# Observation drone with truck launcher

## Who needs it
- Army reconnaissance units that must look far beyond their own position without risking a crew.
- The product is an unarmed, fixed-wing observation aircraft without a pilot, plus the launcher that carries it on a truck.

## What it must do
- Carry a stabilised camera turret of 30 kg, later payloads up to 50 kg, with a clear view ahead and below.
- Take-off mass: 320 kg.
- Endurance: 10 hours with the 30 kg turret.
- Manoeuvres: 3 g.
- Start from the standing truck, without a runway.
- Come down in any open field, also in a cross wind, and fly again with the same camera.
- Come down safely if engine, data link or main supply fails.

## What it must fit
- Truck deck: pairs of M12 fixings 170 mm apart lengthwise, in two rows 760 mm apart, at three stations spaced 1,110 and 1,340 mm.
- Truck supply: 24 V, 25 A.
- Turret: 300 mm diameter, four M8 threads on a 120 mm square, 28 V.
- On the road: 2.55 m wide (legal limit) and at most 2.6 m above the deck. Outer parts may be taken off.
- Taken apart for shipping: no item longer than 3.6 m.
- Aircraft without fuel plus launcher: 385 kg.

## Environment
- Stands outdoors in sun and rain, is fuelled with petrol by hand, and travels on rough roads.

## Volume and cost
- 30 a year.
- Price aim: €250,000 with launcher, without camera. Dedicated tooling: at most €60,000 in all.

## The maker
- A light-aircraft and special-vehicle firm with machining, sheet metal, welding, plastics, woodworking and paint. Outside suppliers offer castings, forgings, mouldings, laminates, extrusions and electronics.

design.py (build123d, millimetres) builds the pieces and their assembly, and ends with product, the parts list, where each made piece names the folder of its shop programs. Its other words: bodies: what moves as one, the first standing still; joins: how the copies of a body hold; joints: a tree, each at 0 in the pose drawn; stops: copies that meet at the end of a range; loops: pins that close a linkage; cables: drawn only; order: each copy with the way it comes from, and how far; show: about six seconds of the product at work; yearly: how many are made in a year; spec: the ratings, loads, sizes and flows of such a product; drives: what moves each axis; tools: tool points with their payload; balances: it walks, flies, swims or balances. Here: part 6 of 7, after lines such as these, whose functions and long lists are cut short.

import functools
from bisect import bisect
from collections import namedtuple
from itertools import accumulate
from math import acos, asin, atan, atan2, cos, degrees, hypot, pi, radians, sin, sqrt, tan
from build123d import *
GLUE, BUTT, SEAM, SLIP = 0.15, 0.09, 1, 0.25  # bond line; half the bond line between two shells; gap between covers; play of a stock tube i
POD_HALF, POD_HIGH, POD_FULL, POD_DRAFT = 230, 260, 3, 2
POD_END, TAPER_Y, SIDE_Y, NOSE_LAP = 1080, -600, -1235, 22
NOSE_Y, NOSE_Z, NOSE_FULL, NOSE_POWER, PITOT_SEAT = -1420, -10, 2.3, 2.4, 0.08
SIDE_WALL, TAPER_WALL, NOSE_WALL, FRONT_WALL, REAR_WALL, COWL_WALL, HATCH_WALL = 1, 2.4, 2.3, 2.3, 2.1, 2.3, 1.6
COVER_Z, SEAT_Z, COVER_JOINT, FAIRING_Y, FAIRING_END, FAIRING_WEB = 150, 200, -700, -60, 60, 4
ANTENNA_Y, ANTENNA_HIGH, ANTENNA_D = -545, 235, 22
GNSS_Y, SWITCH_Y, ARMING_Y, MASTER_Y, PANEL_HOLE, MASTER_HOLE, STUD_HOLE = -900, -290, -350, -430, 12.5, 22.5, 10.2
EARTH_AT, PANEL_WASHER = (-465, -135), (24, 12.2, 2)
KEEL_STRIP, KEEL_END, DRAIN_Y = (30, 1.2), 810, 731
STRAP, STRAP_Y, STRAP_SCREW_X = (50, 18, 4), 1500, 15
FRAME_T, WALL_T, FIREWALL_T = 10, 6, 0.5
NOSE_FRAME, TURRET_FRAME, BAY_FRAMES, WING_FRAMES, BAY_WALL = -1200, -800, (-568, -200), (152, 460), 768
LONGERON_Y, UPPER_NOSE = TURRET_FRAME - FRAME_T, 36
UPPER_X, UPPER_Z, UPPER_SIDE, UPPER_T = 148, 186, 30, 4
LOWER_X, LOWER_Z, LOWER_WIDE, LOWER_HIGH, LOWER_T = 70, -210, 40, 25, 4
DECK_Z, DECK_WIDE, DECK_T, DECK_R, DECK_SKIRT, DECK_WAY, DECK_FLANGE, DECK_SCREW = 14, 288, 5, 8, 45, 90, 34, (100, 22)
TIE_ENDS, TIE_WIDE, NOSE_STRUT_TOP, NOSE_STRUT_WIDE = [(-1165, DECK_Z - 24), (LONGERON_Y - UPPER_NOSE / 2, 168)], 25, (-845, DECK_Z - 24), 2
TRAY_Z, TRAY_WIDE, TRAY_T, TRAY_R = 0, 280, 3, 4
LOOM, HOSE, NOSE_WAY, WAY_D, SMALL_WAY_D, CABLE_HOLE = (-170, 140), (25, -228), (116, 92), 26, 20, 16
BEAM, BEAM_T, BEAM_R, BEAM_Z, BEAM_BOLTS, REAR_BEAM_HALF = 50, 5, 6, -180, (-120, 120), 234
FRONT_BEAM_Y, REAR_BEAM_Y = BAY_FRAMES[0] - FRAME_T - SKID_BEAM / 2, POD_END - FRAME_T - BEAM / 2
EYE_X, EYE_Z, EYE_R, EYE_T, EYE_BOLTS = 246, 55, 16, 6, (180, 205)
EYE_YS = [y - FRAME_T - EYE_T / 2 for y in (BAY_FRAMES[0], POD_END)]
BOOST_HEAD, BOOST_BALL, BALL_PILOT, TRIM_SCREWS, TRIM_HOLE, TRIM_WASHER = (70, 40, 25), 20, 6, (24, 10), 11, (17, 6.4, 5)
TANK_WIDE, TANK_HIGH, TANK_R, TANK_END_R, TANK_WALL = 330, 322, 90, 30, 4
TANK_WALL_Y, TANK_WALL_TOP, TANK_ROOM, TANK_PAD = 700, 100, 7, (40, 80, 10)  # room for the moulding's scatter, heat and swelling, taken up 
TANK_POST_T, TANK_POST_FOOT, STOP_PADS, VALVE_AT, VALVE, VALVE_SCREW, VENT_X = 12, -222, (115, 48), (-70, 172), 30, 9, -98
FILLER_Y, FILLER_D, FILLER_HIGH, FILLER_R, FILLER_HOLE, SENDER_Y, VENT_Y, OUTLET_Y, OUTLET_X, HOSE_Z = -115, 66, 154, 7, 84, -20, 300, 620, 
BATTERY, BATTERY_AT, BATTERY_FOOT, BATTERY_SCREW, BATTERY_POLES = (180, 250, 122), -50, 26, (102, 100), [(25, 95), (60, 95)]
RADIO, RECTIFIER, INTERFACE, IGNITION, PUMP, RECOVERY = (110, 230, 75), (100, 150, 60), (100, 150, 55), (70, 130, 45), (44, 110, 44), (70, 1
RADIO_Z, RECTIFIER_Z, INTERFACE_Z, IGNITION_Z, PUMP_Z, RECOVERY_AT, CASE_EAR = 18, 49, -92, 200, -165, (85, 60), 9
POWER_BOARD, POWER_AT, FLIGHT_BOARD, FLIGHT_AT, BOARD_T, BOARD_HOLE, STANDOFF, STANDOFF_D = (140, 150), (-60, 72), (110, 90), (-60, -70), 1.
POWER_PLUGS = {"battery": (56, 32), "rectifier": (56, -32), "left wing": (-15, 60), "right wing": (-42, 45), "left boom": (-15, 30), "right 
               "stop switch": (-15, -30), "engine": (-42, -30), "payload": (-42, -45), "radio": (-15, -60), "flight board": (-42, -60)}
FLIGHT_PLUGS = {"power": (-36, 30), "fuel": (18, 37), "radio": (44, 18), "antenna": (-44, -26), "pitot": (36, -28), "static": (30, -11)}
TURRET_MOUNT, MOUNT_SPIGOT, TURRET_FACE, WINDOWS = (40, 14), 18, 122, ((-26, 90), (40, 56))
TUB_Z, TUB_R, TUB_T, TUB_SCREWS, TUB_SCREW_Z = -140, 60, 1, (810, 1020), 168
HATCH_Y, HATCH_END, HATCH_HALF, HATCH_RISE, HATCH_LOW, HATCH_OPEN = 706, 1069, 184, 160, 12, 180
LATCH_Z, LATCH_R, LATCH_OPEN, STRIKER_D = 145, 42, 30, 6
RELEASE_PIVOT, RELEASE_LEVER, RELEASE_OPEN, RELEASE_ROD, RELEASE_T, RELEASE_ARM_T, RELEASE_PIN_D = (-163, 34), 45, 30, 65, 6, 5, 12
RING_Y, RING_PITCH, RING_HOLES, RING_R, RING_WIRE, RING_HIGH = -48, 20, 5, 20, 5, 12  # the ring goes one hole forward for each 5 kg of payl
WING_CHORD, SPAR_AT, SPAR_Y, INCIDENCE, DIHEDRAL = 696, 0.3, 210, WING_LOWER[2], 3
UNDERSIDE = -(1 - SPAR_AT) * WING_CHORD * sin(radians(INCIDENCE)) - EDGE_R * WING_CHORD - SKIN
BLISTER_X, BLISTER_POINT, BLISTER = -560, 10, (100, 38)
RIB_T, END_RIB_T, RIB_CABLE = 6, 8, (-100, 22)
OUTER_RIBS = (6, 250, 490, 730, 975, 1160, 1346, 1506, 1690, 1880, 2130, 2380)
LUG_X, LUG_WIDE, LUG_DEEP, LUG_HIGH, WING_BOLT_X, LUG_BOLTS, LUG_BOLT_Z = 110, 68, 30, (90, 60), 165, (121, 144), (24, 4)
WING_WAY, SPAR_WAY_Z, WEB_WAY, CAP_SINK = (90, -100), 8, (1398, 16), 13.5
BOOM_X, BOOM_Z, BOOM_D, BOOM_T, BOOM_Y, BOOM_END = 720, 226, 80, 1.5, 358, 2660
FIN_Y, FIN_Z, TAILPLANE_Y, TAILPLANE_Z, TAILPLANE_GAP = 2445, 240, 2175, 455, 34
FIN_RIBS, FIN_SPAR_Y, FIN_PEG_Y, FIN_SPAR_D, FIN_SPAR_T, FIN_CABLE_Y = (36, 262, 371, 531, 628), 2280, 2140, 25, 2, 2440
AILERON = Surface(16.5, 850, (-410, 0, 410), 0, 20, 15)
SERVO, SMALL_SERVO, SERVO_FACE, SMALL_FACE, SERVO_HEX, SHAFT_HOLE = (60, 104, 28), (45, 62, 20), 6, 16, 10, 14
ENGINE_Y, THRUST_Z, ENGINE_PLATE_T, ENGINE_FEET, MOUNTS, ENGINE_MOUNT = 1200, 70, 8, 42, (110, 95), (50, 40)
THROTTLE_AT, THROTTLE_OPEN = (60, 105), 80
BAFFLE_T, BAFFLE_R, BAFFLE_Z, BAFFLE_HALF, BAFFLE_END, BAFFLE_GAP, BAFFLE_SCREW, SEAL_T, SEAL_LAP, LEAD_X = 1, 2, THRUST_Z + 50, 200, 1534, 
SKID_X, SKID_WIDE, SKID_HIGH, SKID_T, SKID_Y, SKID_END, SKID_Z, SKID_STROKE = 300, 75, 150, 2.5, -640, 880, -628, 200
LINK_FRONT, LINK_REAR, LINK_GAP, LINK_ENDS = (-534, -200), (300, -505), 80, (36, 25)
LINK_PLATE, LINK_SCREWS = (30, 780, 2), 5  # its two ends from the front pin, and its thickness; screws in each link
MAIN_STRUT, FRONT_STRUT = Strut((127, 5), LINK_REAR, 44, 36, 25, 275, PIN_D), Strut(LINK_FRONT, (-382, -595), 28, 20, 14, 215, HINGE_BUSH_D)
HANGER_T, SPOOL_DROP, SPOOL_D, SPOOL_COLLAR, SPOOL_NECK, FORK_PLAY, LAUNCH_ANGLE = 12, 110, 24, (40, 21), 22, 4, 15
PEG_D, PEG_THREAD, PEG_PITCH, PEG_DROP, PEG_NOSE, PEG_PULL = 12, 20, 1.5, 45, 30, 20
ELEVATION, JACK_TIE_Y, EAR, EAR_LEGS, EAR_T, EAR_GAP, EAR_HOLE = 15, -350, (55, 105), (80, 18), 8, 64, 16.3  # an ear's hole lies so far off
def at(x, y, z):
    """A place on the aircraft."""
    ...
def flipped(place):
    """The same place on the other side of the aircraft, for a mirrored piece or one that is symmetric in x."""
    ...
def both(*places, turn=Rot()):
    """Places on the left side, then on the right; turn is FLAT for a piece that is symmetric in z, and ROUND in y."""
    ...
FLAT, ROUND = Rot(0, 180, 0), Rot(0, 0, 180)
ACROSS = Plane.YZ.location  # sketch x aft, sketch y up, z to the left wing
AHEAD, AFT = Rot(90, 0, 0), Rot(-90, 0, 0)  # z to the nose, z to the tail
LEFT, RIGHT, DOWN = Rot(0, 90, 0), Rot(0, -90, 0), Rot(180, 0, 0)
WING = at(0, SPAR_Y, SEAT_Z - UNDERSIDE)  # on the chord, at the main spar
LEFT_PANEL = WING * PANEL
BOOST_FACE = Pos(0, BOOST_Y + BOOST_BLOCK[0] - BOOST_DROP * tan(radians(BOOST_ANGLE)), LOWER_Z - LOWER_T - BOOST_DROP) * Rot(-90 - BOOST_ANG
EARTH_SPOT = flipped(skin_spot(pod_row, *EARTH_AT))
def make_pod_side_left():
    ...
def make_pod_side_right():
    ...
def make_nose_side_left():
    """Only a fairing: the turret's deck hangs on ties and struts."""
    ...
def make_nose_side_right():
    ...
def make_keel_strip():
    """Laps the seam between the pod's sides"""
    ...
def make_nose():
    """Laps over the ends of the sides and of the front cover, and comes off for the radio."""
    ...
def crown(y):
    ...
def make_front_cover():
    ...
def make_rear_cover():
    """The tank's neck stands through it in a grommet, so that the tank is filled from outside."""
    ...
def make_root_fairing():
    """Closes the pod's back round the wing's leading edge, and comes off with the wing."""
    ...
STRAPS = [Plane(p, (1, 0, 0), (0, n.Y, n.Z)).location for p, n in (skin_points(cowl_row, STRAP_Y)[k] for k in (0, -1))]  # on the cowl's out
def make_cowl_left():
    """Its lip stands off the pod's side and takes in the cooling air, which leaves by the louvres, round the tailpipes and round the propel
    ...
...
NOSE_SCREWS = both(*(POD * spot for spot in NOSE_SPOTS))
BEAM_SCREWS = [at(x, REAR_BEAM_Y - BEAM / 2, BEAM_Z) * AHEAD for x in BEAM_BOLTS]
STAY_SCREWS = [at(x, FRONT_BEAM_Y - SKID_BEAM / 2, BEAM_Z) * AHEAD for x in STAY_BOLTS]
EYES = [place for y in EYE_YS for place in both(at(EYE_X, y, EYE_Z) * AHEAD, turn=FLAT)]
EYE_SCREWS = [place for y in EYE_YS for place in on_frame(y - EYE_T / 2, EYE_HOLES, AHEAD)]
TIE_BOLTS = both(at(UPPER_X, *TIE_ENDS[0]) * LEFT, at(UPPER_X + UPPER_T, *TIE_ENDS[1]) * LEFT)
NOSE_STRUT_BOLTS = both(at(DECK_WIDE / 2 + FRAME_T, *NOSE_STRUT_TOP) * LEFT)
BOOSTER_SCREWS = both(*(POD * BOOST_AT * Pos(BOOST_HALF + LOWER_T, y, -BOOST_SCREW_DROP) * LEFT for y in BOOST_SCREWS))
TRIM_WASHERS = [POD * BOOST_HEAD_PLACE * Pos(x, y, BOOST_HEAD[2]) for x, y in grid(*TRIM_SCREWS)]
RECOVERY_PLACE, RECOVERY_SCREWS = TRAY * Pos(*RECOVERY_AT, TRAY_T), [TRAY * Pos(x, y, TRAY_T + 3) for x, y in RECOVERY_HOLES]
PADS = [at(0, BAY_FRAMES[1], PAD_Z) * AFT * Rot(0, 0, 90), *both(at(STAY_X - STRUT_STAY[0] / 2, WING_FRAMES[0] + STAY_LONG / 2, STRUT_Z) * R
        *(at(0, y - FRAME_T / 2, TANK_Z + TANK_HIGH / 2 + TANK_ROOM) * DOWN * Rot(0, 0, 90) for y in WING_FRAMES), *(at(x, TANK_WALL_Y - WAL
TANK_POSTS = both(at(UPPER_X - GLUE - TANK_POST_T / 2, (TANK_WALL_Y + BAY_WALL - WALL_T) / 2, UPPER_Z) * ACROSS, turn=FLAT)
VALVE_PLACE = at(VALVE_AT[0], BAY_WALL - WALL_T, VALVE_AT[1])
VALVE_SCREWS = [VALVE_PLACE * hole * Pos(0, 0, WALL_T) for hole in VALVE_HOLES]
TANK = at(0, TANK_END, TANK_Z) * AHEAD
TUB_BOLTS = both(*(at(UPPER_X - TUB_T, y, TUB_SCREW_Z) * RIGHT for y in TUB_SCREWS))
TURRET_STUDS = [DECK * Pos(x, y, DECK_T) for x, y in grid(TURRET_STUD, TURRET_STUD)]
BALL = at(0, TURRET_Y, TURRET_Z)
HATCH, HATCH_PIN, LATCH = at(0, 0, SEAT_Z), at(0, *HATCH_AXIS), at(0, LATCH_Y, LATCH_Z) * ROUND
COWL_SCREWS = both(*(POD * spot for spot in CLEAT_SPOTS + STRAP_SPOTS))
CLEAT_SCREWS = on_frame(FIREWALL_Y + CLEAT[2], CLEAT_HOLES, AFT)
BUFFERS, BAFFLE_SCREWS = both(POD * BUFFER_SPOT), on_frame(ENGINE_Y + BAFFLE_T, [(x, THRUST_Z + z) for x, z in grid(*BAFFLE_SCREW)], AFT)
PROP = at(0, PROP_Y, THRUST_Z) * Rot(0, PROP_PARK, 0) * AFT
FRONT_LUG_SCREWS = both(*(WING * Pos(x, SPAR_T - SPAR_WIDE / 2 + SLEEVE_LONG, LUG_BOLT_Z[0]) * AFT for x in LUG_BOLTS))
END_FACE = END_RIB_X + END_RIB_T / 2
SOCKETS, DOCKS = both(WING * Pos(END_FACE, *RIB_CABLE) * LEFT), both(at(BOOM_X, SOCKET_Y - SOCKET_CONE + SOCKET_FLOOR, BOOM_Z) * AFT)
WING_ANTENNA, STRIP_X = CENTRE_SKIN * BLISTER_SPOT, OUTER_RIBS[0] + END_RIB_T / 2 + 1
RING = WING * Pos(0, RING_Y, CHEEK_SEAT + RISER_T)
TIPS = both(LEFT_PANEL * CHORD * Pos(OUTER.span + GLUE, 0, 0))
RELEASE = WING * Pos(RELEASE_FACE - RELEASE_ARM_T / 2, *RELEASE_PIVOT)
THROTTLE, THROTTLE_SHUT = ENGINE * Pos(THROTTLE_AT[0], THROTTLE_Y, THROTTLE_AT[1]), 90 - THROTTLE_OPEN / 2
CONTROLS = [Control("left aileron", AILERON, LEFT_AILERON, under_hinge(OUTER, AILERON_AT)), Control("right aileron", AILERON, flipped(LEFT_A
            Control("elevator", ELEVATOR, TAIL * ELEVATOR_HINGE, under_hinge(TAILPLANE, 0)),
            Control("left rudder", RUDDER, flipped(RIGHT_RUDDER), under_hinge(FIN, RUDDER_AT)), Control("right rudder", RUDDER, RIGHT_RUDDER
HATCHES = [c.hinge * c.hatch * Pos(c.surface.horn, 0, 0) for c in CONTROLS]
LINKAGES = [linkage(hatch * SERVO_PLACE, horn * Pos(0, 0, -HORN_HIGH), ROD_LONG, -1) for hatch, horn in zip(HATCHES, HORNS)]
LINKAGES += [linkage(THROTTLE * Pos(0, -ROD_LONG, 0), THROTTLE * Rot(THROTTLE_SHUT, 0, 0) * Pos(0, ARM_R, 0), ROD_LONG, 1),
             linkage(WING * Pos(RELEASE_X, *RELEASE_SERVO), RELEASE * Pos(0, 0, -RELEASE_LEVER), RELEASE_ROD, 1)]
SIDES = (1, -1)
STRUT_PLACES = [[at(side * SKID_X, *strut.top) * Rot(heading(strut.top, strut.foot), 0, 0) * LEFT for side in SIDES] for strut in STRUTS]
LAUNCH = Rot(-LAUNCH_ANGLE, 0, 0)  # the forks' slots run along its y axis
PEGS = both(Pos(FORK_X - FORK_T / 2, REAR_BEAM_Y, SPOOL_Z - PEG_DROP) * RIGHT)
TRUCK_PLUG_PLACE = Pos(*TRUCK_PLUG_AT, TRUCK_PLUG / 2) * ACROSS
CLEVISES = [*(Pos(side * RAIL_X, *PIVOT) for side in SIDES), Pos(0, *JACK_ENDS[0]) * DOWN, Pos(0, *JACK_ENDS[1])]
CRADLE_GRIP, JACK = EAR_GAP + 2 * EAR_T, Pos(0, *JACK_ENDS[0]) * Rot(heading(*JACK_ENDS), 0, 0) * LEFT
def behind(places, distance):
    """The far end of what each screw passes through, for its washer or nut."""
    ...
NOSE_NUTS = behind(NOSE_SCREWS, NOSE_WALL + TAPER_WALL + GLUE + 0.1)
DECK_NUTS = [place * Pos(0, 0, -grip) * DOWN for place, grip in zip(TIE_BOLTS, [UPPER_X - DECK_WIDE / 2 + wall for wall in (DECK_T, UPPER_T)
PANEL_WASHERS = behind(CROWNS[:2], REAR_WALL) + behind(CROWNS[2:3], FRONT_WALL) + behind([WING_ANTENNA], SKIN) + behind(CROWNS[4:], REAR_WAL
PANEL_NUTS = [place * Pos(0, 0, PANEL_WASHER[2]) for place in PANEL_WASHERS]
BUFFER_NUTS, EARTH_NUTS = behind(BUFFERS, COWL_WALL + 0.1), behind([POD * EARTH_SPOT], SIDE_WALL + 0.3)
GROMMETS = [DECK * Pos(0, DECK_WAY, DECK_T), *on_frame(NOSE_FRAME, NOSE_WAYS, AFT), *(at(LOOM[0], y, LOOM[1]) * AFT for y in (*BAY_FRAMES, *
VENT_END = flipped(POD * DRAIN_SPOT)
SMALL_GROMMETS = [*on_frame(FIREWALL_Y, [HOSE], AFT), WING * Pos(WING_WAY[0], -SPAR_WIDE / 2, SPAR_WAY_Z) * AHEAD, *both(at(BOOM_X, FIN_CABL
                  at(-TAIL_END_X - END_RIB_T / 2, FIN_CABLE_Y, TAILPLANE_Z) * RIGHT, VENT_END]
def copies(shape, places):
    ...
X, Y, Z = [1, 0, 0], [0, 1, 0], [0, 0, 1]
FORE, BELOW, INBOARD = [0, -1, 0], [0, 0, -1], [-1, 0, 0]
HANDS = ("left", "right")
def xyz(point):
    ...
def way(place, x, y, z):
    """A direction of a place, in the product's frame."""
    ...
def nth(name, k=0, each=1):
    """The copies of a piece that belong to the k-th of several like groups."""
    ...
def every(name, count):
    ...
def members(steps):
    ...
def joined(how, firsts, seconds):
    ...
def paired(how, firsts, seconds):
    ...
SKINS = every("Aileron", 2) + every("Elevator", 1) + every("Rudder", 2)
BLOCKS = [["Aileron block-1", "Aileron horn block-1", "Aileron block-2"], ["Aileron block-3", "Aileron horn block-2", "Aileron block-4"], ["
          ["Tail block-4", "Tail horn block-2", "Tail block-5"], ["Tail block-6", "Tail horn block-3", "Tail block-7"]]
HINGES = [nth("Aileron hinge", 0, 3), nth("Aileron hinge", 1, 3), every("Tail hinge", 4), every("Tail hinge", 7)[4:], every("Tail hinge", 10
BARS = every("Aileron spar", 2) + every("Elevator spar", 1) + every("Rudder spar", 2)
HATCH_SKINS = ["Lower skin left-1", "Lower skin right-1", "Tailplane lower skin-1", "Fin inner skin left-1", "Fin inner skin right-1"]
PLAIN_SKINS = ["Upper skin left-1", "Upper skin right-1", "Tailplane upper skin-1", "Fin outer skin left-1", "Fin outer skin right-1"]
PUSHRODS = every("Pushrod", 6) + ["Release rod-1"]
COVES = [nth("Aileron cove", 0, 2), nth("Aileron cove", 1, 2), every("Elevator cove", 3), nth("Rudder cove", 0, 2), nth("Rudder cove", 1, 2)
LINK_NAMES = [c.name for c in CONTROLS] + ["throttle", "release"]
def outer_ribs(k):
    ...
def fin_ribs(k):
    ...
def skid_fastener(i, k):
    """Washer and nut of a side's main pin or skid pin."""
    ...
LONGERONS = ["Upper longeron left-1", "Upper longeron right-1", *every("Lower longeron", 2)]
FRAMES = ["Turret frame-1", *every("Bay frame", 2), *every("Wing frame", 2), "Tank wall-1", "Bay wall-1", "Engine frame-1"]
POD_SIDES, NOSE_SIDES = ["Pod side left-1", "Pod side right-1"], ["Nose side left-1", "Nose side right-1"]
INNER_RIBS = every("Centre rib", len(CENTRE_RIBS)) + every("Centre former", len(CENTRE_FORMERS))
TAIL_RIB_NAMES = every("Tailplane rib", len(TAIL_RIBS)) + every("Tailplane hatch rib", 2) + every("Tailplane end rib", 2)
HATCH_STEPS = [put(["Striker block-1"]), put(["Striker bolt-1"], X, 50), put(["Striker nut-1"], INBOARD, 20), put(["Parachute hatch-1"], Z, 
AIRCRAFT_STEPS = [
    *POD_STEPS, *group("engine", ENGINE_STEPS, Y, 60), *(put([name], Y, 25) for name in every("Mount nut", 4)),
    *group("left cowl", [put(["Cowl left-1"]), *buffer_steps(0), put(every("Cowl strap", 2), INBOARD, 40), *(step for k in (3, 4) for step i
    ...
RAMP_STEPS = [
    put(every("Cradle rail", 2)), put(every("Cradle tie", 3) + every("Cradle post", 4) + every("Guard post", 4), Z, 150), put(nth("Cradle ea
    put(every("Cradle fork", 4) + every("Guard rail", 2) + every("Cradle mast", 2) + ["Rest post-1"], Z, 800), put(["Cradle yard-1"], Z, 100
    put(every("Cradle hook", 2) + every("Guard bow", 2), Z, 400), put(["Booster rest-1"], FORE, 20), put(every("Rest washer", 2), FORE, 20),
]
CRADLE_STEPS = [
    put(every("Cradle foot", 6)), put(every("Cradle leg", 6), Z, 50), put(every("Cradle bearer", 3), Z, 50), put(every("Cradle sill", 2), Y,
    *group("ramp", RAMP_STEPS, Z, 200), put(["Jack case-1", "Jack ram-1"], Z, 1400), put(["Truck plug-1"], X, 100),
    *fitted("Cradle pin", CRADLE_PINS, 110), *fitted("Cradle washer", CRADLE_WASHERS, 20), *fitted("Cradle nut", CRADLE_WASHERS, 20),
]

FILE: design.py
# ---------------------------------------------------------------- bodies, joins and joints

MOVING = {
    "propeller": ["Crankshaft-1", "Propeller-1", "Crush plate-1", *every("Propeller bolt", 6)],
    "turret yoke": ["Turret yoke-1"], "turret ball": ["Turret ball-1", "Turret window-1"],
    "latch": ["Small servo output-3", "Latch hook-1", "Arm washer-8", "Arm screw-8"], "hatch": members(HATCH_STEPS),
    "throttle": ["Throttle lever-1", "Link pin-12", "Link nut-12"], "release": [*every("Release arm", 2), *every("Release roller", 2), "Roller screw-1", "Roller nut-1", "Link pin-14", "Link nut-14"],
    **{c.name: [SKINS[k], *BLOCKS[k], *nth("Horn", k), *nth("Horn screw", k, 2), *nth("Link pin", 2 * k + 1), *nth("Link nut", 2 * k + 1)] for k, c in enumerate(CONTROLS)},
    **{name + " servo": [(every("Servo output", 5) + every("Small servo output", 2))[k], *nth("Servo arm", k), *nth("Arm washer", k), *nth("Arm screw", k), *nth("Link pin", 2 * k), *nth("Link nut", 2 * k)] for k, name in enumerate(LINK_NAMES)},
    **{name + " pushrod": [PUSHRODS[k], *nth("Rod end", k, 2), *nth("Jam nut", k, 2)] for k, name in enumerate(LINK_NAMES)},
    **{hand + " arm": [*nth("Skid link", k, 2), *nth("Link plate", k), *nth("Link screw", k, 2 * LINK_SCREWS), *nth("Hinge bush", k, 2), *nth("Main pin", k), *skid_fastener(0, k)] for k, hand in enumerate(HANDS)},
    **{hand + " skid": [*nth("Skid", k), *nth("Skid shoe", k), *nth("Link bush", k, 2), *nth("Thrust washer", k, 2), *nth("Eye spacer", k, 4), *nth("Skid pin", k), *skid_fastener(1, k)] for k, hand in enumerate(HANDS)},
    **{hand + " strut": nth("Strut cylinder", k) for k, hand in enumerate(HANDS)},
    **{hand + " strut rod": nth("Strut rod", k) for k, hand in enumerate(HANDS)},
    **{hand + " front strut": nth("Front strut cylinder", k) + nth("Strut bush", k) for k, hand in enumerate(HANDS)},
    **{hand + " front strut rod": nth("Front strut rod", k) for k, hand in enumerate(HANDS)},
    "ramp": [*members(RAMP_STEPS), *every("Peg body", 2), "Cradle pin-4", "Cradle washer-4", "Cradle nut-4"], "jack": ["Jack case-1"], "jack ram": ["Jack ram-1"],
    **{hand + " peg": nth("Cradle peg", k) for k, hand in enumerate(HANDS)},
}
BODIES = {**{body: [name for name in members(steps) if not any(name in names for names in MOVING.values())] for body, steps in (("cradle", CRADLE_STEPS), ("airframe", AIRCRAFT_STEPS))}, **MOVING}

CENTRE_RIB_NAMES = INNER_RIBS + every("End rib", 2)
RAIL_RIBS = [outer_ribs(0)[7:5:-1], outer_ribs(1)[6:8], every("Tailplane hatch rib", 2)[::-1], fin_ribs(0)[2:4], fin_ribs(1)[3:1:-1]]
GROMMET_PANELS = ["Turret deck-1", "Nose frame-1", "Nose frame-1", *every("Bay frame", 2), *every("Wing frame", 2), "Engine frame-1"]
JOINS = [
    *joined("glue", FRAMES, LONGERONS), *joined("glue", POD_SIDES, FRAMES[1:]), *joined("glue", NOSE_SIDES, ["Nose frame-1", *FRAMES[:2]]), [*NOSE_SIDES, "glue"], *paired("glue", every("Anchor nut", 4), [LONGERONS[0]] * 2 + [LONGERONS[1]] * 2),
    *joined("glue", ["Keel strip-1"], POD_SIDES), *paired("glue", every("Strut stay", 2), POD_SIDES), *joined("glue", every("Nose strut", 2), ["Skid beam-1"]), ["Booster pin-1", "Booster head-1", "glue"],
    *joined("glue", every("Tank post", 2), ["Tank wall-1", "Bay wall-1"]), *paired("glue", every("Tank post", 2), LONGERONS), *joined("glue", every("Beam stay", 2), every("Bay frame", 2)), *paired("glue", every("Beam stay", 2), POD_SIDES),
    *paired("glue", every("Tank pad", 9), ["Bay frame-2", *every("Strut stay", 2), *every("Wing frame", 2), *["Tank wall-1"] * 4]), *joined("glue", ["Front seal-1", "Rear seal-1", *every("Deck seal", 2)], ["Baffle-1"]),
    *joined("glue", ["Nose rod-3"], ["Centre upper skin-1", "Centre lower skin-1"]), ["Filler grommet-1", "Rear cover-1", "press"],
    [*POD_SIDES, "glue"], ["Centre upper skin-1", "Centre lower skin-1", "glue"], *paired("glue", PLAIN_SKINS, HATCH_SKINS), ["Root fairing-1", "Centre upper skin-1", "glue"],
    *joined("rests", ["Tank-1"], LONGERONS[2:]), *joined("snap", ["Filler cap-1", "Level sender-1", "Tank outlet-1", "Tank vent-1"], ["Tank-1"]),
    *joined("press", every("Standoff", 8), ["Avionics tray-1"]),  # self-clinching
    *paired("press", every("Nose nut", 4), [NOSE_SIDES[0]] * 2 + [NOSE_SIDES[1]] * 2), *paired("press", every("Grommet", 8), GROMMET_PANELS),
    *paired("press", every("Small grommet", 6), ["Engine frame-1", "Main spar-1", *every("Boom", 2), "Tailplane end rib-2", POD_SIDES[1]]),
    *joined("glue", every("Link cheek", 2) + every("Front hanger", 2), ["Skid beam-1"]), *joined("glue", every("Rear hanger", 2), ["Rear beam-1"]),
    ["Parachute-1", "Parachute tub-1", "rests"], *joined("press", every("Hatch pin", 2), ["Engine frame-1"]), *joined("glue", ["Hatch leaf-1", "Striker block-1"], ["Parachute hatch-1"]),
    *joined("glue", CENTRE_RIB_NAMES, ["Main spar-1", "Rear spar-1", "Centre upper skin-1", "Centre lower skin-1"]), *joined("glue", every("Release cheek", 2) + every("Socket nose", 2), ["Main spar-1"]),
    *joined("rests", ["Riser plate-1"], every("Release cheek", 2)), *paired("press", every("Drag pin", 2), every("End rib", 2)),
    *paired("glue", every("Socket nose", 2), every("Boom socket", 2)), *joined("glue", every("Boom socket", 2), ["Rear spar-1"]), *paired("press", every("Nose dowel", 4), every("Socket nose", 2) + every("Boom nose", 2)),
    *paired("press", [*every("Servo arm", 7), "Latch hook-1"], every("Servo output", 5) + every("Small servo output", 3)),
    *joined("glue", TAIL_RIB_NAMES, ["Tailplane spar-1", BARS[2], HATCH_SKINS[2], PLAIN_SKINS[2]]),
]
for k in range(len(CONTROLS)):
    JOINS += [*joined("glue", BLOCKS[k], [SKINS[k]]), *joined("glue", HINGES[k], [BARS[k]]), *joined("glue", nth("Hatch rail", k, 2), [HATCH_SKINS[k]]), *paired("glue", nth("Hatch rail", k, 2), RAIL_RIBS[k]),
              *joined("glue", COVES[k], [HATCH_SKINS[k], PLAIN_SKINS[k]])]
for k, hand in enumerate(HANDS):
    caps, skins, tail_skins = nth("Spar cap", k, 2), [HATCH_SKINS[k], PLAIN_SKINS[k]], [HATCH_SKINS[3 + k], PLAIN_SKINS[3 + k]]
    JOINS += [
        *joined("glue", nth("Spar web", k) + nth("Wing tongue", k), caps), *joined("glue", outer_ribs(k), [*caps, BARS[k], *skins]), *joined("glue", [f"Wing tip {hand}-1"], nth("Tip light", k)),
        *joined("glue", nth("Stringer", k, 2), [PLAIN_SKINS[k], *outer_ribs(k)[1:]]), *joined("glue", nth("Nose rod", k), skins),
        *joined("glue", nth("Boom nose", k) + nth("Boom ring", k) + nth("Boom collar", k) + nth("Boom plug", k) + nth("Fin saddle", k, 2), nth("Boom", k)), *paired("glue", nth("Fin saddle", k, 2), nth("Fin spar", k) + nth("Fin peg", k)),
        *joined("glue", fin_ribs(k), [*nth("Fin spar", k), BARS[3 + k], *tail_skins]),
        *paired("glue", nth("Tube cap", k, 2), nth("Fin spar", k) + nth("Fin peg", k)), *joined("glue", nth("Fin fitting", k), nth("Fin spar", k)), *joined("glue", nth("Fin peg", k), fin_ribs(k)[:1]),
        *paired("glue", nth("Strut bush", k), nth("Front strut cylinder", k)), *paired("glue", nth("Hinge bush", k, 2), nth("Skid link", k, 2)), *joined("glue", nth("Link plate", k), nth("Skid link", k, 2)),
        *joined("glue", nth("Skid shoe", k) + nth("Link bush", k, 2) + nth("Thrust washer", k, 2), nth("Skid", k)),
        # Exhausts: TIG
        *joined("weld", nth("Exhaust header", k, 2), nth("Muffler", k) + nth("Exhaust flange", k)), *joined("weld", nth("Muffler end", k, 2) + nth("Tailpipe", k), nth("Muffler", k)),
        # Cradle: MAG
        *joined("weld", nth("Cradle rail", k), every("Cradle tie", 3) + every("Cradle post", 4)[k::2] + every("Post brace", 4)[k::2] + nth("Guard post", k, 2)), *joined("weld", nth("Guard panel", k), nth("Guard post", k, 2)),
        *joined("weld", nth("Guard rail", k), nth("Guard post", k, 2) + nth("Guard bow", k)), *joined("weld", nth("Guard bow", k) + nth("Cradle hook", k), ["Cradle yard-1"]), *joined("weld", nth("Cradle brace", k), ["Cradle tie-1"]),
        *joined("weld", nth("Cradle mast", k), [*nth("Cradle rail", k), *nth("Cradle brace", k), "Cradle yard-1", "Mast plate-1"]),
        *paired("weld", every("Cradle leg", 6)[k::2], every("Cradle bearer", 3)), *joined("weld", nth("Cradle sill", k), every("Cradle bearer", 3)),
    ]
JOINS += [*paired("weld", every("Cradle foot", 6), every("Cradle leg", 6)), *paired("weld", every("Cradle fork", 4) + every("Post brace", 4), every("Cradle post", 4) * 2), ["Mast plate-1", "Cradle yard-1", "weld"],
          *paired("weld", every("Cradle ear", 8), ["Cradle bearer-3"] * 4 + ["Cradle bearer-2"] * 2 + ["Cradle tie-3"] * 2), ["Rest post-1", "Cradle tie-1", "weld"]]


def hinge(name, on, moves, place, axis, ends=None, **more):
    return {"name": name, "type": "hinge", "on": on, "moves": moves, "at": xyz(place), "axis": axis, **({"range": list(ends)} if ends else {}), **more}


def slide(name, on, moves, place, axis, ends=None, **more):
    return {**hinge(name, on, moves, place, axis, ends, **more), "type": "slide"}


FIRING_ANGLE, LIFT, CLEAR_AWAY = 14, 900, 3500  # along the slots: the tail is past the ramp's front end at the last
JOINTS = [
    hinge("elevation", "cradle", "ramp", Pos(0, *PIVOT), INBOARD, (0, ELEVATION)), hinge("jack", "cradle", "jack", JACK, X), slide("jack ram", "jack", "jack ram", JACK * Pos(0, JACK_LONG / 2, 0), way(JACK, 0, 1, 0)),
    *(slide(hand + " peg", "ramp", hand + " peg", peg, way(peg, 0, 0, 1), (0, PEG_PULL), holds_by=nth("Peg body", k) + nth("Cradle peg", k)) for k, (hand, peg) in enumerate(zip(HANDS, PEGS))),
    # The take-off booster, which is spent at each launch, pushes the aircraft out of the forks; it lies between the booster's pin and its rest
    slide("lift off", "ramp", "airframe", at(0, REAR_BEAM_Y, BEAM_Z - SPOOL_DROP), way(LAUNCH, 0, -1, 0), (0, CLEAR_AWAY), comes_out=True, lifts_off=True, holds_by="load", after={hand + " peg": PEG_PULL for hand in HANDS}),
    hinge("propeller", "airframe", "propeller", PROP, Y), hinge("camera pan", "airframe", "turret yoke", BALL, Z), hinge("camera tilt", "turret yoke", "turret ball", BALL, INBOARD, (-110, 10)),
    hinge("latch", "airframe", "latch", LATCH, INBOARD, (0, LATCH_OPEN)), hinge("hatch", "airframe", "hatch", HATCH_PIN, INBOARD, (0, HATCH_OPEN), after={"latch": LATCH_OPEN}, holds_by="load"),
    *(hinge(c.name, "airframe", c.name, c.hinge, way(c.hinge, 1, 0, 0), (c.surface.droop - c.surface.travel, c.surface.droop + c.surface.travel)) for c in CONTROLS),
    hinge("throttle", "airframe", "throttle", THROTTLE, X, (0, THROTTLE_OPEN)), hinge("release", "airframe", "release", RELEASE, X, (0, RELEASE_OPEN)),
]
LOOPS = [{"between": ["jack ram", "ramp"], "at": xyz(CLEVISES[3]), "axis": X}]
STOPS = [{"joint": "elevation", "at": 0, "between": ["Cradle rail-1", "Cradle bearer-1"]}, {"joint": "lift off", "at": 0, "between": ["Guide spool-2", "Cradle fork-3"]},
         {"joint": "hatch", "at": HATCH_OPEN, "between": ["Parachute hatch-1", "Hatch buffer-1"]}]
for name, link in zip(LINK_NAMES, LINKAGES):
    axis = way(link.servo, 1, 0, 0)
    JOINTS += [hinge(name + " servo", "airframe", name + " servo", link.servo, axis), hinge(name + " pushrod", name + " servo", name + " pushrod", link.ends[0], axis)]
    LOOPS += [{"between": [name + " pushrod", name], "at": xyz(link.ends[1]), "axis": axis}]
for k, hand in enumerate(HANDS):
    JOINTS += [hinge(hand + " skid", "airframe", hand + " arm", at(SIDES[k] * SKID_X, *LINK_FRONT), X, (0, SKID_TURN), holds_by="load"), hinge(hand + " skid pin", hand + " arm", hand + " skid", at(SIDES[k] * SKID_X, *LINK_REAR), X)]
    for strut, places, name in zip(STRUTS, STRUT_PLACES, (hand + " strut", hand + " front strut")):
        own = {"ends": (0, stroke(strut)), "holds_by": "load"} if strut is FRONT_STRUT else {}
        JOINTS += [hinge(name, "airframe", name, places[k], X), slide(name + " rod", name, name + " rod", places[k] * Pos(0, strut.piston, 0), way(places[k], 0, -1, 0), **own)]
        LOOPS += [{"between": [name + " rod", hand + " skid"], "at": xyz(at(SIDES[k] * SKID_X, *strut.foot)), "axis": X}]
    STOPS += [{"joint": hand + " skid", "at": end, "between": nth("Strut cylinder", k) + nth("Strut rod", k)} for end in (0, SKID_TURN)]
    STOPS += [{"joint": hand + " front strut rod", "at": end, "between": nth("Front strut cylinder", k) + nth("Front strut rod", k)} for end in (0, stroke(FRONT_STRUT))]
    STOPS += [{"joint": hand + " peg", "at": end, "between": nth("Cradle peg", k) + nth("Peg body", k)} for end in (0, PEG_PULL)]

DRIVES = [
    {"joint": "elevation", "by": ["Jack case-1", "Jack ram-1"], "rated": 8600, "peak": 8600, "speed": 1, "brake": True},  # 10 kN on its least lever, 0.87 m, less the pins' friction
    {"joint": "propeller", "by": ["Engine-1", "Crankshaft-1"], "rated": 54, "peak": 58, "speed": 6500 * 6},
    {"joint": "camera pan", "by": ["Turret base-1", "Turret yoke-1"], "rated": 4, "peak": 10, "speed": 60},
    {"joint": "camera tilt", "by": ["Turret yoke-1", "Turret ball-1"], "rated": 3, "peak": 8, "speed": 60},
    # At the linkages' least ratios: 1.54 on the ailerons, 1.39 on the tail, 1 on throttle and latch, 1.25 on the release
    *({"joint": c.name, "by": nth("Servo", k) + nth("Servo output", k), **({"rated": 11.5, "peak": 36, "speed": 150} if c.surface is AILERON else {"rated": 10.4, "peak": 33, "speed": 165})} for k, c in enumerate(CONTROLS)),
    *({"joint": name, "by": nth("Small servo", k) + nth("Small servo output", k), "rated": 2 * ratio, "peak": 6 * ratio, "speed": 150 / ratio} for k, (name, ratio) in enumerate((("throttle", 1), ("release", 1.25), ("latch", 1)))),
]

# ---------------------------------------------------------------- cables, hoses and straps


def cable(d, *corners, finish="black rubber"):
    """Straight runs between corners, each rounded to four diameters. Corners are places, or (x, y, z) on the aircraft."""
    points = [(c if isinstance(c, Location) else at(*c)).position for c in corners]
    ways = [(b - a).normalized() for a, b in zip(points, points[1:])]
    through = [(points[0], ways[0])]
    for a, b, c, u, v in zip(points, points[1:], points[2:], ways, ways[1:]):
        back = min(max(4 * d * tan(radians(u.get_angle(v)) / 2), d), 0.48 * (b - a).length, 0.48 * (c - b).length)
        through += [(b - u * back, u), (b + v * back, v)]
    return {"d": d, "finish": finish, "through": [["airframe", xyz(p), xyz(w)] for p, w in [*through, (points[-1], ways[-1])]]}


def board_plug(name, high):
    """A connector on one of the boards, and the corner above it."""
    (x, y), (x0, y0) = (POWER_PLUGS[name], POWER_AT) if name in POWER_PLUGS else (FLIGHT_PLUGS[name[7:]], FLIGHT_AT)
    return [TRAY * Pos(x0 + x, y0 + y, z) for z in (STANDOFF + BOARD_T, high)]


def on_side(k, *places):
    return [flipped(place) if k else place for place in places]


def outer_run(ribs, shift):
    return [WING * Pos(END_FACE + 44, *RIB_CABLE), *(LEFT_PANEL * Pos(x, outer_cable(x)[0] + shift, outer_cable(x)[1]) for x in (90, *ribs))]


def boom_run(shift):
    """From the boom's socket past the cross bolt, through the fin's saddles, and up into the fin."""
    return [at(BOOM_X + x, y, z) for x, y, z in ((shift, BOOM_Y - BOOM_NOSE + 8, BOOM_Z), (shift, BOOM_Y + 50, BOOM_Z), (7 * shift, 600, BOOM_Z - 17), (7 * shift, FIN_SPAR_Y + 50, BOOM_Z - 17), (shift, FIN_CABLE_Y, BOOM_Z - 10), (shift, FIN_CABLE_Y + 2, FIN_Z + 90))]


def nose_run(side, x, z):
    """From ahead of the nose frame through its grommet, past the battery and over the rectifier to the avionics tray."""
    return [(side * NOSE_WAY[0] + x, y, NOSE_WAY[1] + z) for y in (NOSE_FACE - 35, TURRET_FRAME - 100)] + [(side * 95 + x, y, 122 + z) for y in (TURRET_FRAME - 45, BAY_FRAMES[0] - 40)]


def radio_plug(x):
    return [(x, NOSE_FACE - 35, RADIO_Z + RADIO[0] / 2 + z) for z in (0, 25)]


def interface_run(side):
    """From an end of the payload interface, round the radio, to the grommet."""
    return [(side * x, NOSE_FACE - y, z) for x, y, z in ((INTERFACE[1] / 2, 35, INTERFACE_Z), (108, 35, INTERFACE_Z), (128, 35, -45), (128, 35, 60), (NOSE_WAY[0], 12, NOSE_WAY[1] - 5))]


def battery_pole(k, high):
    return [BATTERY_PLACE * Pos(*BATTERY_POLES[k], BATTERY_FOOT + BATTERY[2] + z) for z in (8, high)]


def servo_inlet(k, side):
    x = LINK_X - SERVO_FACE - (SERVO[0] if side < 0 else 0)
    return [HATCHES[k] * Pos(x + side * out, -85, 18) for out in (45, 0)]


def recovery_plug(x, y, high):
    return [RECOVERY_PLACE * Pos(x, y, z) for z in (RECOVERY[2], high - TRAY_Z - TRAY_T)]


def tank_port(k, out):
    return TANK * TANK_PORTS[k][0] * Pos(0, 0, out)


def master_stud(k, y):
    return CROWNS[3] * Pos(MASTER_STUDS[k], y, 5 - MASTER_DEEP)


WAY_Y, WING_Z = SPAR_Y + WING_WAY[1], SEAT_Z - UNDERSIDE
RED, YELLOW, HOSES = "red rubber", "#c9c050 fabric", "#3a4a8a rubber"
# One rail: 28 V. The generator gives 43 A through the rectifier; the 24 V 17 Ah battery floats on it, through its fuse and the master switch, and carries all loads when the engine stops.
# The power board has a 7.5 A fuse for each outlet (radio and flight board share one), below the plugs' 10 A; a servo's driver limits it to 8 A at stall. The cables have four cores: 28 V, return and the RS-485 pair.
#   each wing: aileron servo 2.5 A, tip light 0.1 A                   each boom: rudder servo 2.5 A; elevator servo 2.5 A, on two more poles of the right boom's plug
#   recovery unit 2 A: latch and release servos 0.8 A                 engine, through the stop switch: ignition 1.5 A, pump 1 A, fuel valve 0.3 A, throttle servo 0.8 A
#   payload: interface 0.9 A, turret 5.4 A                            radio 3.9 A; flight board 0.2 A
# Each servo holds its own driver and encoder, and none has a brake. The ignition unit is timed by the crank pickup, and reports speed and head temperature on the bus.
# The recovery unit has its own cell, receiver (the dome on the wing) and leads. On command, or when bus or rail fall silent in flight, it kills the ignition and opens the hatch.
# Its arming switch is turned last before launch and first after landing: at SAFE neither cell nor rail reaches the latch or release servo, and both hooks stay on dead centre.
# Even at ARMED the watchdog runs only from the launch, which the flight board reports at 20 m/s, until the canopy is released.
# The stop switch cuts ignition, pump, fuel valve and throttle only, so that the parachute can still be opened; the master switch then cuts the rest.
# The flight board makes 5 V for the level sender and 3.3 V for its sensors and the satellite antenna. The cradle's jack, 24 V 20 A, is fed and switched from the truck, through a lead and plug of its own.
CABLES = [
    cable(8, (-36, ENGINE_Y + 40, THRUST_Z + 60), (-175, ENGINE_Y + 40, LOOM[1]), (-175, BAY_FRAMES[0] - 50, LOOM[1]), (-140, TURRET_FRAME + 30, 70), (-RECTIFIER[1] / 2, TURRET_FRAME + 30, 70)),
    cable(9, (RECTIFIER[1] / 2, TURRET_FRAME + 30, 70), (125, TURRET_FRAME + 30, 70), (125, TURRET_FRAME + 110, 90), (-4, BAY_FRAMES[0] - 60, 90), *board_plug("rectifier", 90)[::-1], finish=RED),
    cable(6, *battery_pole(0, 33), (25, TURRET_FRAME + 60, 200), (18, BAY_FRAMES[0] - 30, 128), (18, ANTENNA_Y + 40, 128), *(Pos(-3.6, 0, 0) * p for p in board_plug("battery", 128)[::-1])),
    cable(6, *battery_pole(1, 36), (60, MASTER_Y - 160, 200), master_stud(1, -60), master_stud(1, -3), finish=RED),
    cable(6, master_stud(0, 3), master_stud(0, 50), *(Pos(3.6, 0, 0) * p for p in board_plug("battery", 150)[::-1]), finish=RED),
    cable(3, POD * EARTH_SPOT * Pos(0, 0, -14), POD * EARTH_SPOT * Pos(0, 0, -45), (-160, BAY_FRAMES[0] + 45, TRAY_Z + DECK_SCREW[1]), DECK_SCREWS[2] * Pos(0, 0, 40), DECK_SCREWS[2] * Pos(0, 0, 6)),
    cable(5, *board_plug("stop switch", 185), (0, SWITCH_Y, 185), CROWNS[1] * Pos(0, 0, -32)),
    cable(5, *board_plug("flight board", 50), *board_plug("flight power", 50)[::-1]),
    cable(6, *radio_plug(-70), *nose_run(-1, -4, 4), *board_plug("radio", 126)[::-1]),
    cable(4, *radio_plug(-45), *nose_run(-1, 4.5, 4.5), *board_plug("flight radio", 116)[::-1]),
    cable(4, *radio_plug(70), *nose_run(1, 4, 4.5), (0, ANTENNA_Y, 165), CROWNS[0] * Pos(0, 0, -12)),
    cable(3, CROWNS[2] * Pos(0, 0, -12), (0, GNSS_Y, 190), (-104, BAY_FRAMES[0] - 40, 170), *board_plug("flight antenna", 170)[::-1]),
    # The probe's two hoses: total pressure to the air speed sensor; static pressure to the height sensor and, from a Y-piece on it, to the air speed sensor's other port
    cable(5, PITOT * Pos(-2.6, 0, -14), (-2.6, NOSE_FACE - 130, NOSE_Z), (27, NOSE_FACE - 90, 95), *nose_run(1, -4.5, 4), *(Pos(-2.6, 0, 0) * p for p in board_plug("flight pitot", 108)[::-1]), finish=HOSES),
    cable(5, PITOT * Pos(2.6, 0, -14), (2.6, NOSE_FACE - 130, NOSE_Z), (36, NOSE_FACE - 90, 90), *nose_run(1, 6.8, -1.2), *board_plug("flight static", 98)[::-1], finish=HOSES),
    cable(5, *(Pos(2.6, 0, 0) * p for p in board_plug("flight static", 60) + board_plug("flight pitot", 60)[::-1]), finish=HOSES),
    cable(4, tank_port(1, 14), (0, SENDER_Y, 186), (-48, FILLER_Y + 30, 186), (-48, BAY_FRAMES[1], 186), *board_plug("flight fuel", 186)[::-1]),
    cable(7, *interface_run(-1), *nose_run(-1, 0, -5)[1:], *board_plug("payload", 104)[::-1]),
    cable(9, *interface_run(1), (NOSE_WAY[0], DECK_Y + DECK_WAY, NOSE_WAY[1] - 5), (0, DECK_Y + DECK_WAY, NOSE_WAY[1] - 5), (0, DECK_Y + DECK_WAY, DECK_Z - TURRET_MOUNT[1])),

    cable(4, (-50, NOSE_FACE - INTERFACE[2], INTERFACE_Z + 15), (-50, NOSE_FACE - 100, INTERFACE_Z + 15), (-50, NOSE_FACE - 100, RADIO_Z - 48), (-50, NOSE_FACE - RADIO[2], RADIO_Z - 48)),
    # Engine bay
    cable(7, *board_plug("engine", LOOM[1]), (LOOM[0] + 5, BAY_FRAMES[1] - 40, LOOM[1]), (LOOM[0] + 5, POD_END + 32, LOOM[1]), (-120, POD_END + 32, 215), (-IGNITION[1] / 2, POD_END + 32, 215)),
    cable(4, (40, POD_END + 20, IGNITION_Z - IGNITION[0] / 2), (40, POD_END + 20, PUMP_Z + PUMP[0] / 2)),
    cable(4, (20, FIREWALL_Y + IGNITION[2], 212), (20, ENGINE_Y + 60, 212), (20, ENGINE_Y + 60, THRUST_Z + THROTTLE_AT[1] + SMALL_SERVO[2] / 2)),
    cable(4, (-35, ENGINE_Y + 15, THRUST_Z + 60), (-35, ENGINE_Y + 15, 202), (-35, FIREWALL_Y + IGNITION[2], 202)),  # crank pickup
    cable(3, (-143, ENGINE_Y + CYLINDERS[3][1], THRUST_Z + 38), (-143, ENGINE_Y + CYLINDERS[3][1], 160), (-55, ENGINE_Y + 60, 204), (-55, FIREWALL_Y + IGNITION[2], 204)),  # head temperature
    *(cable(6, (side * (45 - 10 * (k % 2)), FIREWALL_Y + IGNITION[2], 222), (side * (97 - 12 * (k % 2)), ENGINE_Y + 20, 222), (side * 165, ENGINE_Y + y - 30, 182), (side * LEAD_X, ENGINE_Y + y, 150), (side * LEAD_X, ENGINE_Y + y, THRUST_Z + 8), finish=RED)
      for k, (side, y) in enumerate(CYLINDERS)),
    # Fuel: the pick-up, the lines to the valve and on to the pump, the tank's vent, which ends outside under the belly, and the valve's lead, which is fed with the pump
    cable(7, tank_port(2, -TANK_WALL - 7), (OUTLET_X, OUTLET_Y, LOWER_Z + 70), (OUTLET_X, OUTLET_Y - 70, LOWER_Z + TANK_WALL + 4), (0, OUTLET_Y - 170, LOWER_Z + TANK_WALL + 4), finish=HOSES),
    cable(8, tank_port(2, 24), (OUTLET_X, OUTLET_Y, 186), VALVE_PLACE * Pos(0, -VALVE - 55, 0), VALVE_PLACE * Pos(0, -VALVE - VALVE_BARB, 0), finish=HOSES),
    cable(8, *(VALVE_PLACE * Pos(0, -VALVE / 2, -z) for z in (VALVE / 2 + VALVE_BARB, 110)), (0, TANK_WALL_Y + 20, -90), (0, TANK_WALL_Y + 20, HOSE_Z), (0, 860, HOSE_Z), (HOSE[0], 960, HOSE[1]), (HOSE[0], POD_END + 34, HOSE[1]),
          (HOSE[0], POD_END + 34, PUMP_Z - PUMP[0] / 2), finish=HOSES),
    cable(6, tank_port(3, 24), (0, VENT_Y, 182), (-62, 560, 150), (VENT_X, 660, 135), (VENT_X, DRAIN_Y, 135), (VENT_X, DRAIN_Y, -100), VENT_END * Pos(0, 0, -70), VENT_END * Pos(0, 0, 20), finish=HOSES),
    cable(3, VALVE_PLACE * Pos(-38, -VALVE / 2 - 13, 0), (-108, TANK_WALL_Y - 45, VALVE_AT[1]), (-135, TANK_WALL_Y - 60, LOOM[1] - 7), (LOOM[0], TANK_WALL_Y - 40, LOOM[1] - 7), (LOOM[0], POD_END + 18, LOOM[1] - 7), (-120, POD_END + 18, 200),
          (-IGNITION[1] / 2, POD_END + 18, 200)),
    cable(8, (-20, POD_END + 25, PUMP_Z + PUMP[0] / 2), (-20, POD_END + 25, -100), (-20, ENGINE_Y - 50, -50), (-20, ENGINE_Y - 50, 162), (-20, ENGINE_Y + THROTTLE_Y - 28, 162), finish=HOSES),
    # Recovery
    cable(5, *board_plug("recovery", 75), *recovery_plug(-15, -3, 75)[::-1]),
    cable(5, *recovery_plug(0, -27, 195), (0, ARMING_Y, 195), CROWNS[4] * Pos(0, 0, -32)),
    cable(3, *recovery_plug(15, -3, 147), (LOOM[0], BAY_FRAMES[1] - 60, LOOM[1] + 7), (LOOM[0], POD_END + 18, LOOM[1] + 7), (-120, POD_END + 18, 218), (-IGNITION[1] / 2, POD_END + 18, 218)),
    cable(3, *recovery_plug(20, 40, 128), (-WING_WAY[0], BAY_FRAMES[1] - 25, 128), (-WING_WAY[0], WAY_Y + 6, 128), (-WING_WAY[0], WAY_Y + 6, WING_Z + RIB_CABLE[1]), (BLISTER_X + 30, WAY_Y + 6, WING_Z + RIB_CABLE[1]),
          WING_ANTENNA * Pos(0, 0, -45), WING_ANTENNA * Pos(0, 0, -12)),
    cable(4, *recovery_plug(-20, 40, 170), (45, BAY_FRAMES[1] - 25, 170), (45, 600, 170), (45, 640, LATCH_Z), (45, LATCH_Y + SMALL_SERVO[2] / 2 + 1 - SMALL_SERVO[1], LATCH_Z)),
    cable(4, *recovery_plug(0, 40, 152), (-72, BAY_FRAMES[1] - 25, 152), (-72, WAY_Y + 10, 152), (-72, WAY_Y + 10, WING_Z + RELEASE_SERVO[1] - SMALL_SERVO[2] / 2)),
    # Elevator
    cable(4, *board_plug("elevator", 164), (WING_WAY[0], BAY_FRAMES[1] - 25, 164), (WING_WAY[0], WAY_Y + 14, 164), (WING_WAY[0], WAY_Y + 14, WING_Z + SPAR_WAY_Z - 4.6), (WING_WAY[0], SPAR_Y + 4, WING_Z + SPAR_WAY_Z - 4.6),
          (WING_WAY[0] - 60, SPAR_Y, BOOM_Z - 5), (-BOOM_X, SPAR_Y - 8, BOOM_Z - 5), DOCKS[1] * Pos(0, 5, -8)),
    cable(5, *on_side(1, *boom_run(3.2)), (-BOOM_X, FIN_CABLE_Y, TAILPLANE_Z), (-300, FIN_CABLE_Y, TAILPLANE_Z), servo_inlet(2, -1)[1] * Pos(0, -2, 0)),
]
for k, (side, hand) in enumerate(zip(SIDES, HANDS)):
    hole, lane, (web, high) = side * WING_WAY[0], WING_WAY[0] + 3.3 * side, WEB_WAY
    CABLES += [
        cable(6, *board_plug(hand + " wing", 138), (hole, BAY_FRAMES[1] - 25, 138), (hole, WAY_Y, 138), (hole, WAY_Y, WING_Z + RIB_CABLE[1]), SOCKETS[k] * Pos(0, 0, -8)),
        cable(5, *on_side(k, *outer_run(OUTER_RIBS[1:7], 3), LEFT_PANEL * Pos(web, -70, high), LEFT_PANEL * Pos(web, 38, high)), HATCHES[k] * Pos(-21, -190, 16), HATCHES[k] * Pos(-21, -165, 16)),
        cable(3, *on_side(k, *outer_run(OUTER_RIBS[1:], -3), TIPS[0] * Pos(30, -40, 10), TIPS[0] * LIGHT_PLACE * Pos(0, 0, -40), TIPS[0] * LIGHT_PLACE * Pos(0, 0, -12))),
        # The lead to an outer wing's plug has 200 of slack behind the root rib, so that it is screwed on outside; it is not drawn
        cable(6, *board_plug(hand + " boom", 158), (68 + 8 * side, BAY_FRAMES[1] - 25, 158), (lane, WAY_Y + 9, 158), (lane, WAY_Y + 9, WING_Z + SPAR_WAY_Z), (lane, SPAR_Y + 9, WING_Z + SPAR_WAY_Z), (lane + side * 60, SPAR_Y + 4, BOOM_Z),
              (side * BOOM_X, SPAR_Y - 8, BOOM_Z), DOCKS[k] * Pos(0, 0, -8)),
        cable(5, *on_side(k, *boom_run(-3.2), *(at(BOOM_X, FIN_Y + y, FIN_Z + x) for x, y in ((225, -8), (FIN_RIBS[1] - 8, fin_cable(FIN_RIBS[1])), (300, fin_cable(FIN_RIBS[1]) - 4)))), *servo_inlet(3 + k, side)),
        # The front hoisting slings: their free ends lie on the wing, and they are taken off before flight. The crane's own pair hooks into the rear eyes
        cable(12, (side * (EYE_X + 10), EYE_YS[0] + 9, EYE_Z), (side * 236, -520, 110), (side * 205, -430, 190), (side * 150, -320, 245), (side * 90, -100, 268), (side * 78, 60, 300), (side * 78, 180, 316), WING * Pos(side * 78, 50, 82), finish=YELLOW),
    ]
# The risers, from the parachute to its ring
CABLES += [cable(6, (lane, BAY_WALL + 13, SEAT_Z + 6), (lane, HATCH_Y, SEAT_Z + 7.5), (0.6 * lane, 420, 284), RING * Pos(0.25 * lane, 2 * RING_R + 50, RING_HIGH), RING * Pos(0.2 * lane, 2 * RING_R + 10, RING_HIGH), finish=YELLOW) for lane in (-54, 36, 54)]
# The jack's lead hangs in a loop, which it takes up as it rises
CABLES += [{"d": 9, "finish": "black rubber", "through": [["jack", xyz(JACK * Pos(0, 335, 72)), way(JACK, 0, 1, 0)], ["cradle", [130, -40, 120], BELOW], ["cradle", [200, 100, 5], Y],
                                                          ["cradle", xyz(TRUCK_PLUG_PLACE), X]]}]


if __name__ == "__main__":
    assembly = Compound(children=[
        POD * make_pod_side_left(),  # Pod side left-1
        POD * make_pod_side_right(),  # Pod side right-1
        POD * make_nose_side_left(),  # Nose side left-1
        POD * make_nose_side_right(),  # Nose side right-1
        at(0, TAPER_Y, -POD_HIGH - GLUE) * make_keel_strip(),  # Keel strip-1
        POD * EARTH_SPOT * make_earth_socket(),  # Earth socket-1
        *copies(nut(10, 16, 5), EARTH_NUTS),  # Earth nut
        POD * make_nose(),  # Nose-1
        POD * make_front_cover(),  # Front cover-1
        POD * make_rear_cover(),  # Rear cover-1
        POD * make_root_fairing(),  # Root fairing-1
        POD * make_cowl_left(),  # Cowl left-1
        POD * make_cowl_right(),  # Cowl right-1
        *copies(make_cowl_strap(), [POD * strap * Pos(0, 0, -COWL_WALL - STRAP[2] - 1.1) for strap in STRAPS]),  # Cowl strap
        *copies(button_screw(4, 12), COVER_SCREWS),  # Cover screw
        *copies(button_screw(4, 10), NOSE_SCREWS),  # Nose screw
        *copies(make_nose_nut(), NOSE_NUTS),  # Nose nut
        *copies(button_screw(4, 8), COWL_SCREWS),  # Cowl screw
        *copies(make_hatch_buffer(), BUFFERS),  # Hatch buffer
        *copies(lock_nut(6), BUFFER_NUTS),  # Buffer nut
        frame_place(NOSE_FRAME) * make_nose_frame(),  # Nose frame-1
        frame_place(TURRET_FRAME) * make_turret_frame(),  # Turret frame-1
        *copies(make_bay_frame(), map(frame_place, BAY_FRAMES)),  # Bay frame
        *copies(make_wing_frame(), map(frame_place, WING_FRAMES)),  # Wing frame
        frame_place(TANK_WALL_Y) * make_tank_wall(),  # Tank wall-1
        *copies(make_tank_post(), TANK_POSTS),  # Tank post
        frame_place(BAY_WALL) * make_bay_wall(),  # Bay wall-1
        frame_place(POD_END) * make_engine_frame(),  # Engine frame-1
        frame_place(FIREWALL_Y) * make_firewall(),  # Firewall-1
        at(UPPER_X, UPPER_Y, UPPER_Z) * make_upper_longeron_left(),  # Upper longeron left-1
        at(-UPPER_X, UPPER_Y, UPPER_Z) * make_upper_longeron_right(),  # Upper longeron right-1
        *copies(make_lower_longeron(), both(at(LOWER_X, LONGERON_Y, LOWER_Z))),  # Lower longeron
        *copies(make_anchor_nut(), both(*(at(WING_BOLT_X, y, UPPER_Z - UPPER_T) * DOWN for y in WING_BOLTS))),  # Anchor nut
        DECK * make_turret_deck(),  # Turret deck-1
        *copies(make_nose_tie(), both(at((UPPER_X + DECK_WIDE / 2) / 2, *TIE_ENDS[0]) * ACROSS, turn=FLAT)),  # Nose tie
        *copies(make_nose_strut(), both(at((DECK_WIDE + FRAME_T) / 2, FRONT_BEAM_Y, BEAM_Z) * ACROSS, turn=FLAT)),  # Nose strut
        *copies(cap_screw(8, 20), TIE_BOLTS),  # Tie bolt
        *copies(cap_screw(8, 30), NOSE_STRUT_BOLTS),  # Nose strut bolt
        *copies(lock_nut(8), DECK_NUTS),  # Deck nut
        POD * BOOST_AT * make_booster_block(),  # Booster block-1
        POD * BOOST_FACE * Pos(0, 0, BALL_RISE) * Sphere(BOOST_BALL / 2),  # Booster ball-1
        POD * BOOST_HEAD_PLACE * make_booster_head(),  # Booster head-1
        POD * BOOST_HEAD_PLACE * Pos(0, 0, BOOST_HEAD[2]) * make_booster_pin(),  # Booster pin-1
        *copies(ring(*TRIM_WASHER), TRIM_WASHERS),  # Trim washer
        *copies(cap_screw(6, 55), [place * Pos(0, 0, TRIM_WASHER[2]) for place in TRIM_WASHERS]),  # Trim screw
        *copies(cap_screw(6, 20), BOOSTER_SCREWS),  # Booster screw
        *copies(grommet(WAY_D), GROMMETS),  # Grommet
        *copies(grommet(SMALL_WAY_D), SMALL_GROMMETS),  # Small grommet
        TRAY * make_avionics_tray(),  # Avionics tray-1
        *copies(cap_screw(6, 12), DECK_SCREWS),  # Deck screw
        at(0, FRONT_BEAM_Y, BEAM_Z) * LEFT * make_skid_beam(),  # Skid beam-1
        at(0, REAR_BEAM_Y, BEAM_Z) * LEFT * make_rear_beam(),  # Rear beam-1
        *copies(make_beam_sleeve(), behind(BEAM_SCREWS, 0)),  # Beam sleeve
        *copies(make_beam_stay(), [frame_place(WING_FRAMES[0] - FRAME_T - SEAM) * place * Pos(0, 0, BEAM_STAY_LONG) * DOWN for place in STAY_PLACES]),  # Beam stay
        *copies(make_stay_sleeve(), behind(STAY_SCREWS, 0)),  # Stay sleeve
        *copies(cap_screw(12, 130), STAY_SCREWS),  # Skid beam bolt
        *copies(make_bolt_sleeve(), behind(FRONT_LUG_SCREWS, 0)),  # Bolt sleeve
        *copies(cap_screw(10, 60), BEAM_SCREWS),  # Beam bolt
        *copies(make_lifting_eye(), EYES),  # Lifting eye
        *copies(cap_screw(6, 16), EYE_SCREWS),  # Eye screw
        *copies(make_cowl_cleat(), [POD * place for place in CLEATS]),  # Cowl cleat
        *copies(cap_screw(5, 12), CLEAT_SCREWS),  # Cleat screw
        TANK * make_tank(),  # Tank-1
        TANK * TANK_PORTS[0][0] * make_filler_cap(),  # Filler cap-1
        TANK * TANK_PORTS[1][0] * make_level_sender(),  # Level sender-1
        TANK * TANK_PORTS[2][0] * make_tank_outlet(),  # Tank outlet-1
        TANK * TANK_PORTS[3][0] * make_tank_outlet(),  # Tank vent-1
        VALVE_PLACE * make_fuel_valve(),  # Fuel valve-1
        *copies(button_screw(4, 14), VALVE_SCREWS),  # Valve screw
        POD * crown(FILLER_Y) * make_filler_grommet(),  # Filler grommet-1
        *copies(make_tank_pad(), PADS),  # Tank pad
        BATTERY_PLACE * make_battery(),  # Battery-1
        *copies(cap_screw(5, 35), BATTERY_SCREWS),  # Battery screw
        at(0, NOSE_FACE, RADIO_Z) * AHEAD * Rot(0, 0, 90) * case(RADIO, 7),  # Radio-1
        at(0, NOSE_FACE, INTERFACE_Z) * AHEAD * Rot(0, 0, 90) * case(INTERFACE),  # Payload interface-1
        at(0, TURRET_FRAME, RECTIFIER_Z) * AFT * Rot(0, 0, 90) * case(RECTIFIER, 7),  # Rectifier-1
        at(0, FIREWALL_Y, IGNITION_Z) * AFT * Rot(0, 0, 90) * case(IGNITION),  # Ignition unit-1
        at(0, FIREWALL_Y, PUMP_Z) * AFT * Rot(0, 0, 90) * case(PUMP),  # Fuel pump-1
        *copies(cap_screw(4, 10), CASE_SCREWS),  # Case screw
        RECOVERY_PLACE * case(RECOVERY),  # Recovery unit-1
        *copies(cap_screw(4, 12), RECOVERY_SCREWS),  # Recovery screw
        *copies(lock_nut(4), behind(RECOVERY_SCREWS, TRAY_T + 3)),  # Recovery nut
        TRAY * Pos(*POWER_AT, STANDOFF) * make_power_board(),  # Power board-1
        TRAY * Pos(*FLIGHT_AT, STANDOFF) * make_flight_board(),  # Flight board-1
        *copies(ring(STANDOFF_D, 3, STANDOFF), [TRAY * Pos(x, y, 0) for x, y in BOARD_POSTS]),  # Standoff
        *copies(button_screw(3, 8), BOARD_SCREWS),  # Board screw
        CROWNS[0] * make_antenna(),  # Antenna-1
        CROWNS[1] * panel_switch(),  # Stop switch-1
        CROWNS[4] * make_arming_switch(),  # Arming switch-1
        CROWNS[3] * make_master_switch(),  # Master switch-1
        CROWNS[3] * nut(22, 27, 5),  # Master nut-1
        CROWNS[2] * make_satellite_antenna(),  # Satellite antenna-1
        WING_ANTENNA * make_wing_antenna(),  # Wing antenna-1
        *copies(ring(*PANEL_WASHER), PANEL_WASHERS),  # Panel washer
        *copies(nut(12, 18, 6), PANEL_NUTS),  # Panel nut
        PITOT * make_pitot(),  # Pitot-1
        *copies(nut(10, 16, 5), behind([PITOT], NOSE_WALL)),  # Pitot nut
        DECK * Pos(0, 0, -TURRET_MOUNT[1]) * make_turret_base(),  # Turret base-1
        BALL * make_turret_yoke(),  # Turret yoke-1
        BALL * make_turret_ball(),  # Turret ball-1
        BALL * Pos(0, 8 - TURRET_FACE, 0) * make_turret_window(),  # Turret window-1
        *copies(make_turret_mount(), TURRET_STUDS + behind(TURRET_STUDS, DECK_T)),  # Turret mount
        *copies(cap_screw(8, 45), [place * Pos(0, 0, TURRET_MOUNT[1]) for place in TURRET_STUDS]),  # Turret screw
        at(0, BAY_WALL + SEAM, TUB_Z) * make_parachute_tub(),  # Parachute tub-1
        *copies(button_screw(4, 6), TUB_BOLTS),  # Tub screw
        at(0, BAY_WALL + 5, TUB_Z + TUB_T) * make_parachute(),  # Parachute-1
        HATCH * make_parachute_hatch(),  # Parachute hatch-1
        HATCH_PIN * make_hatch_leaf(),  # Hatch leaf-1
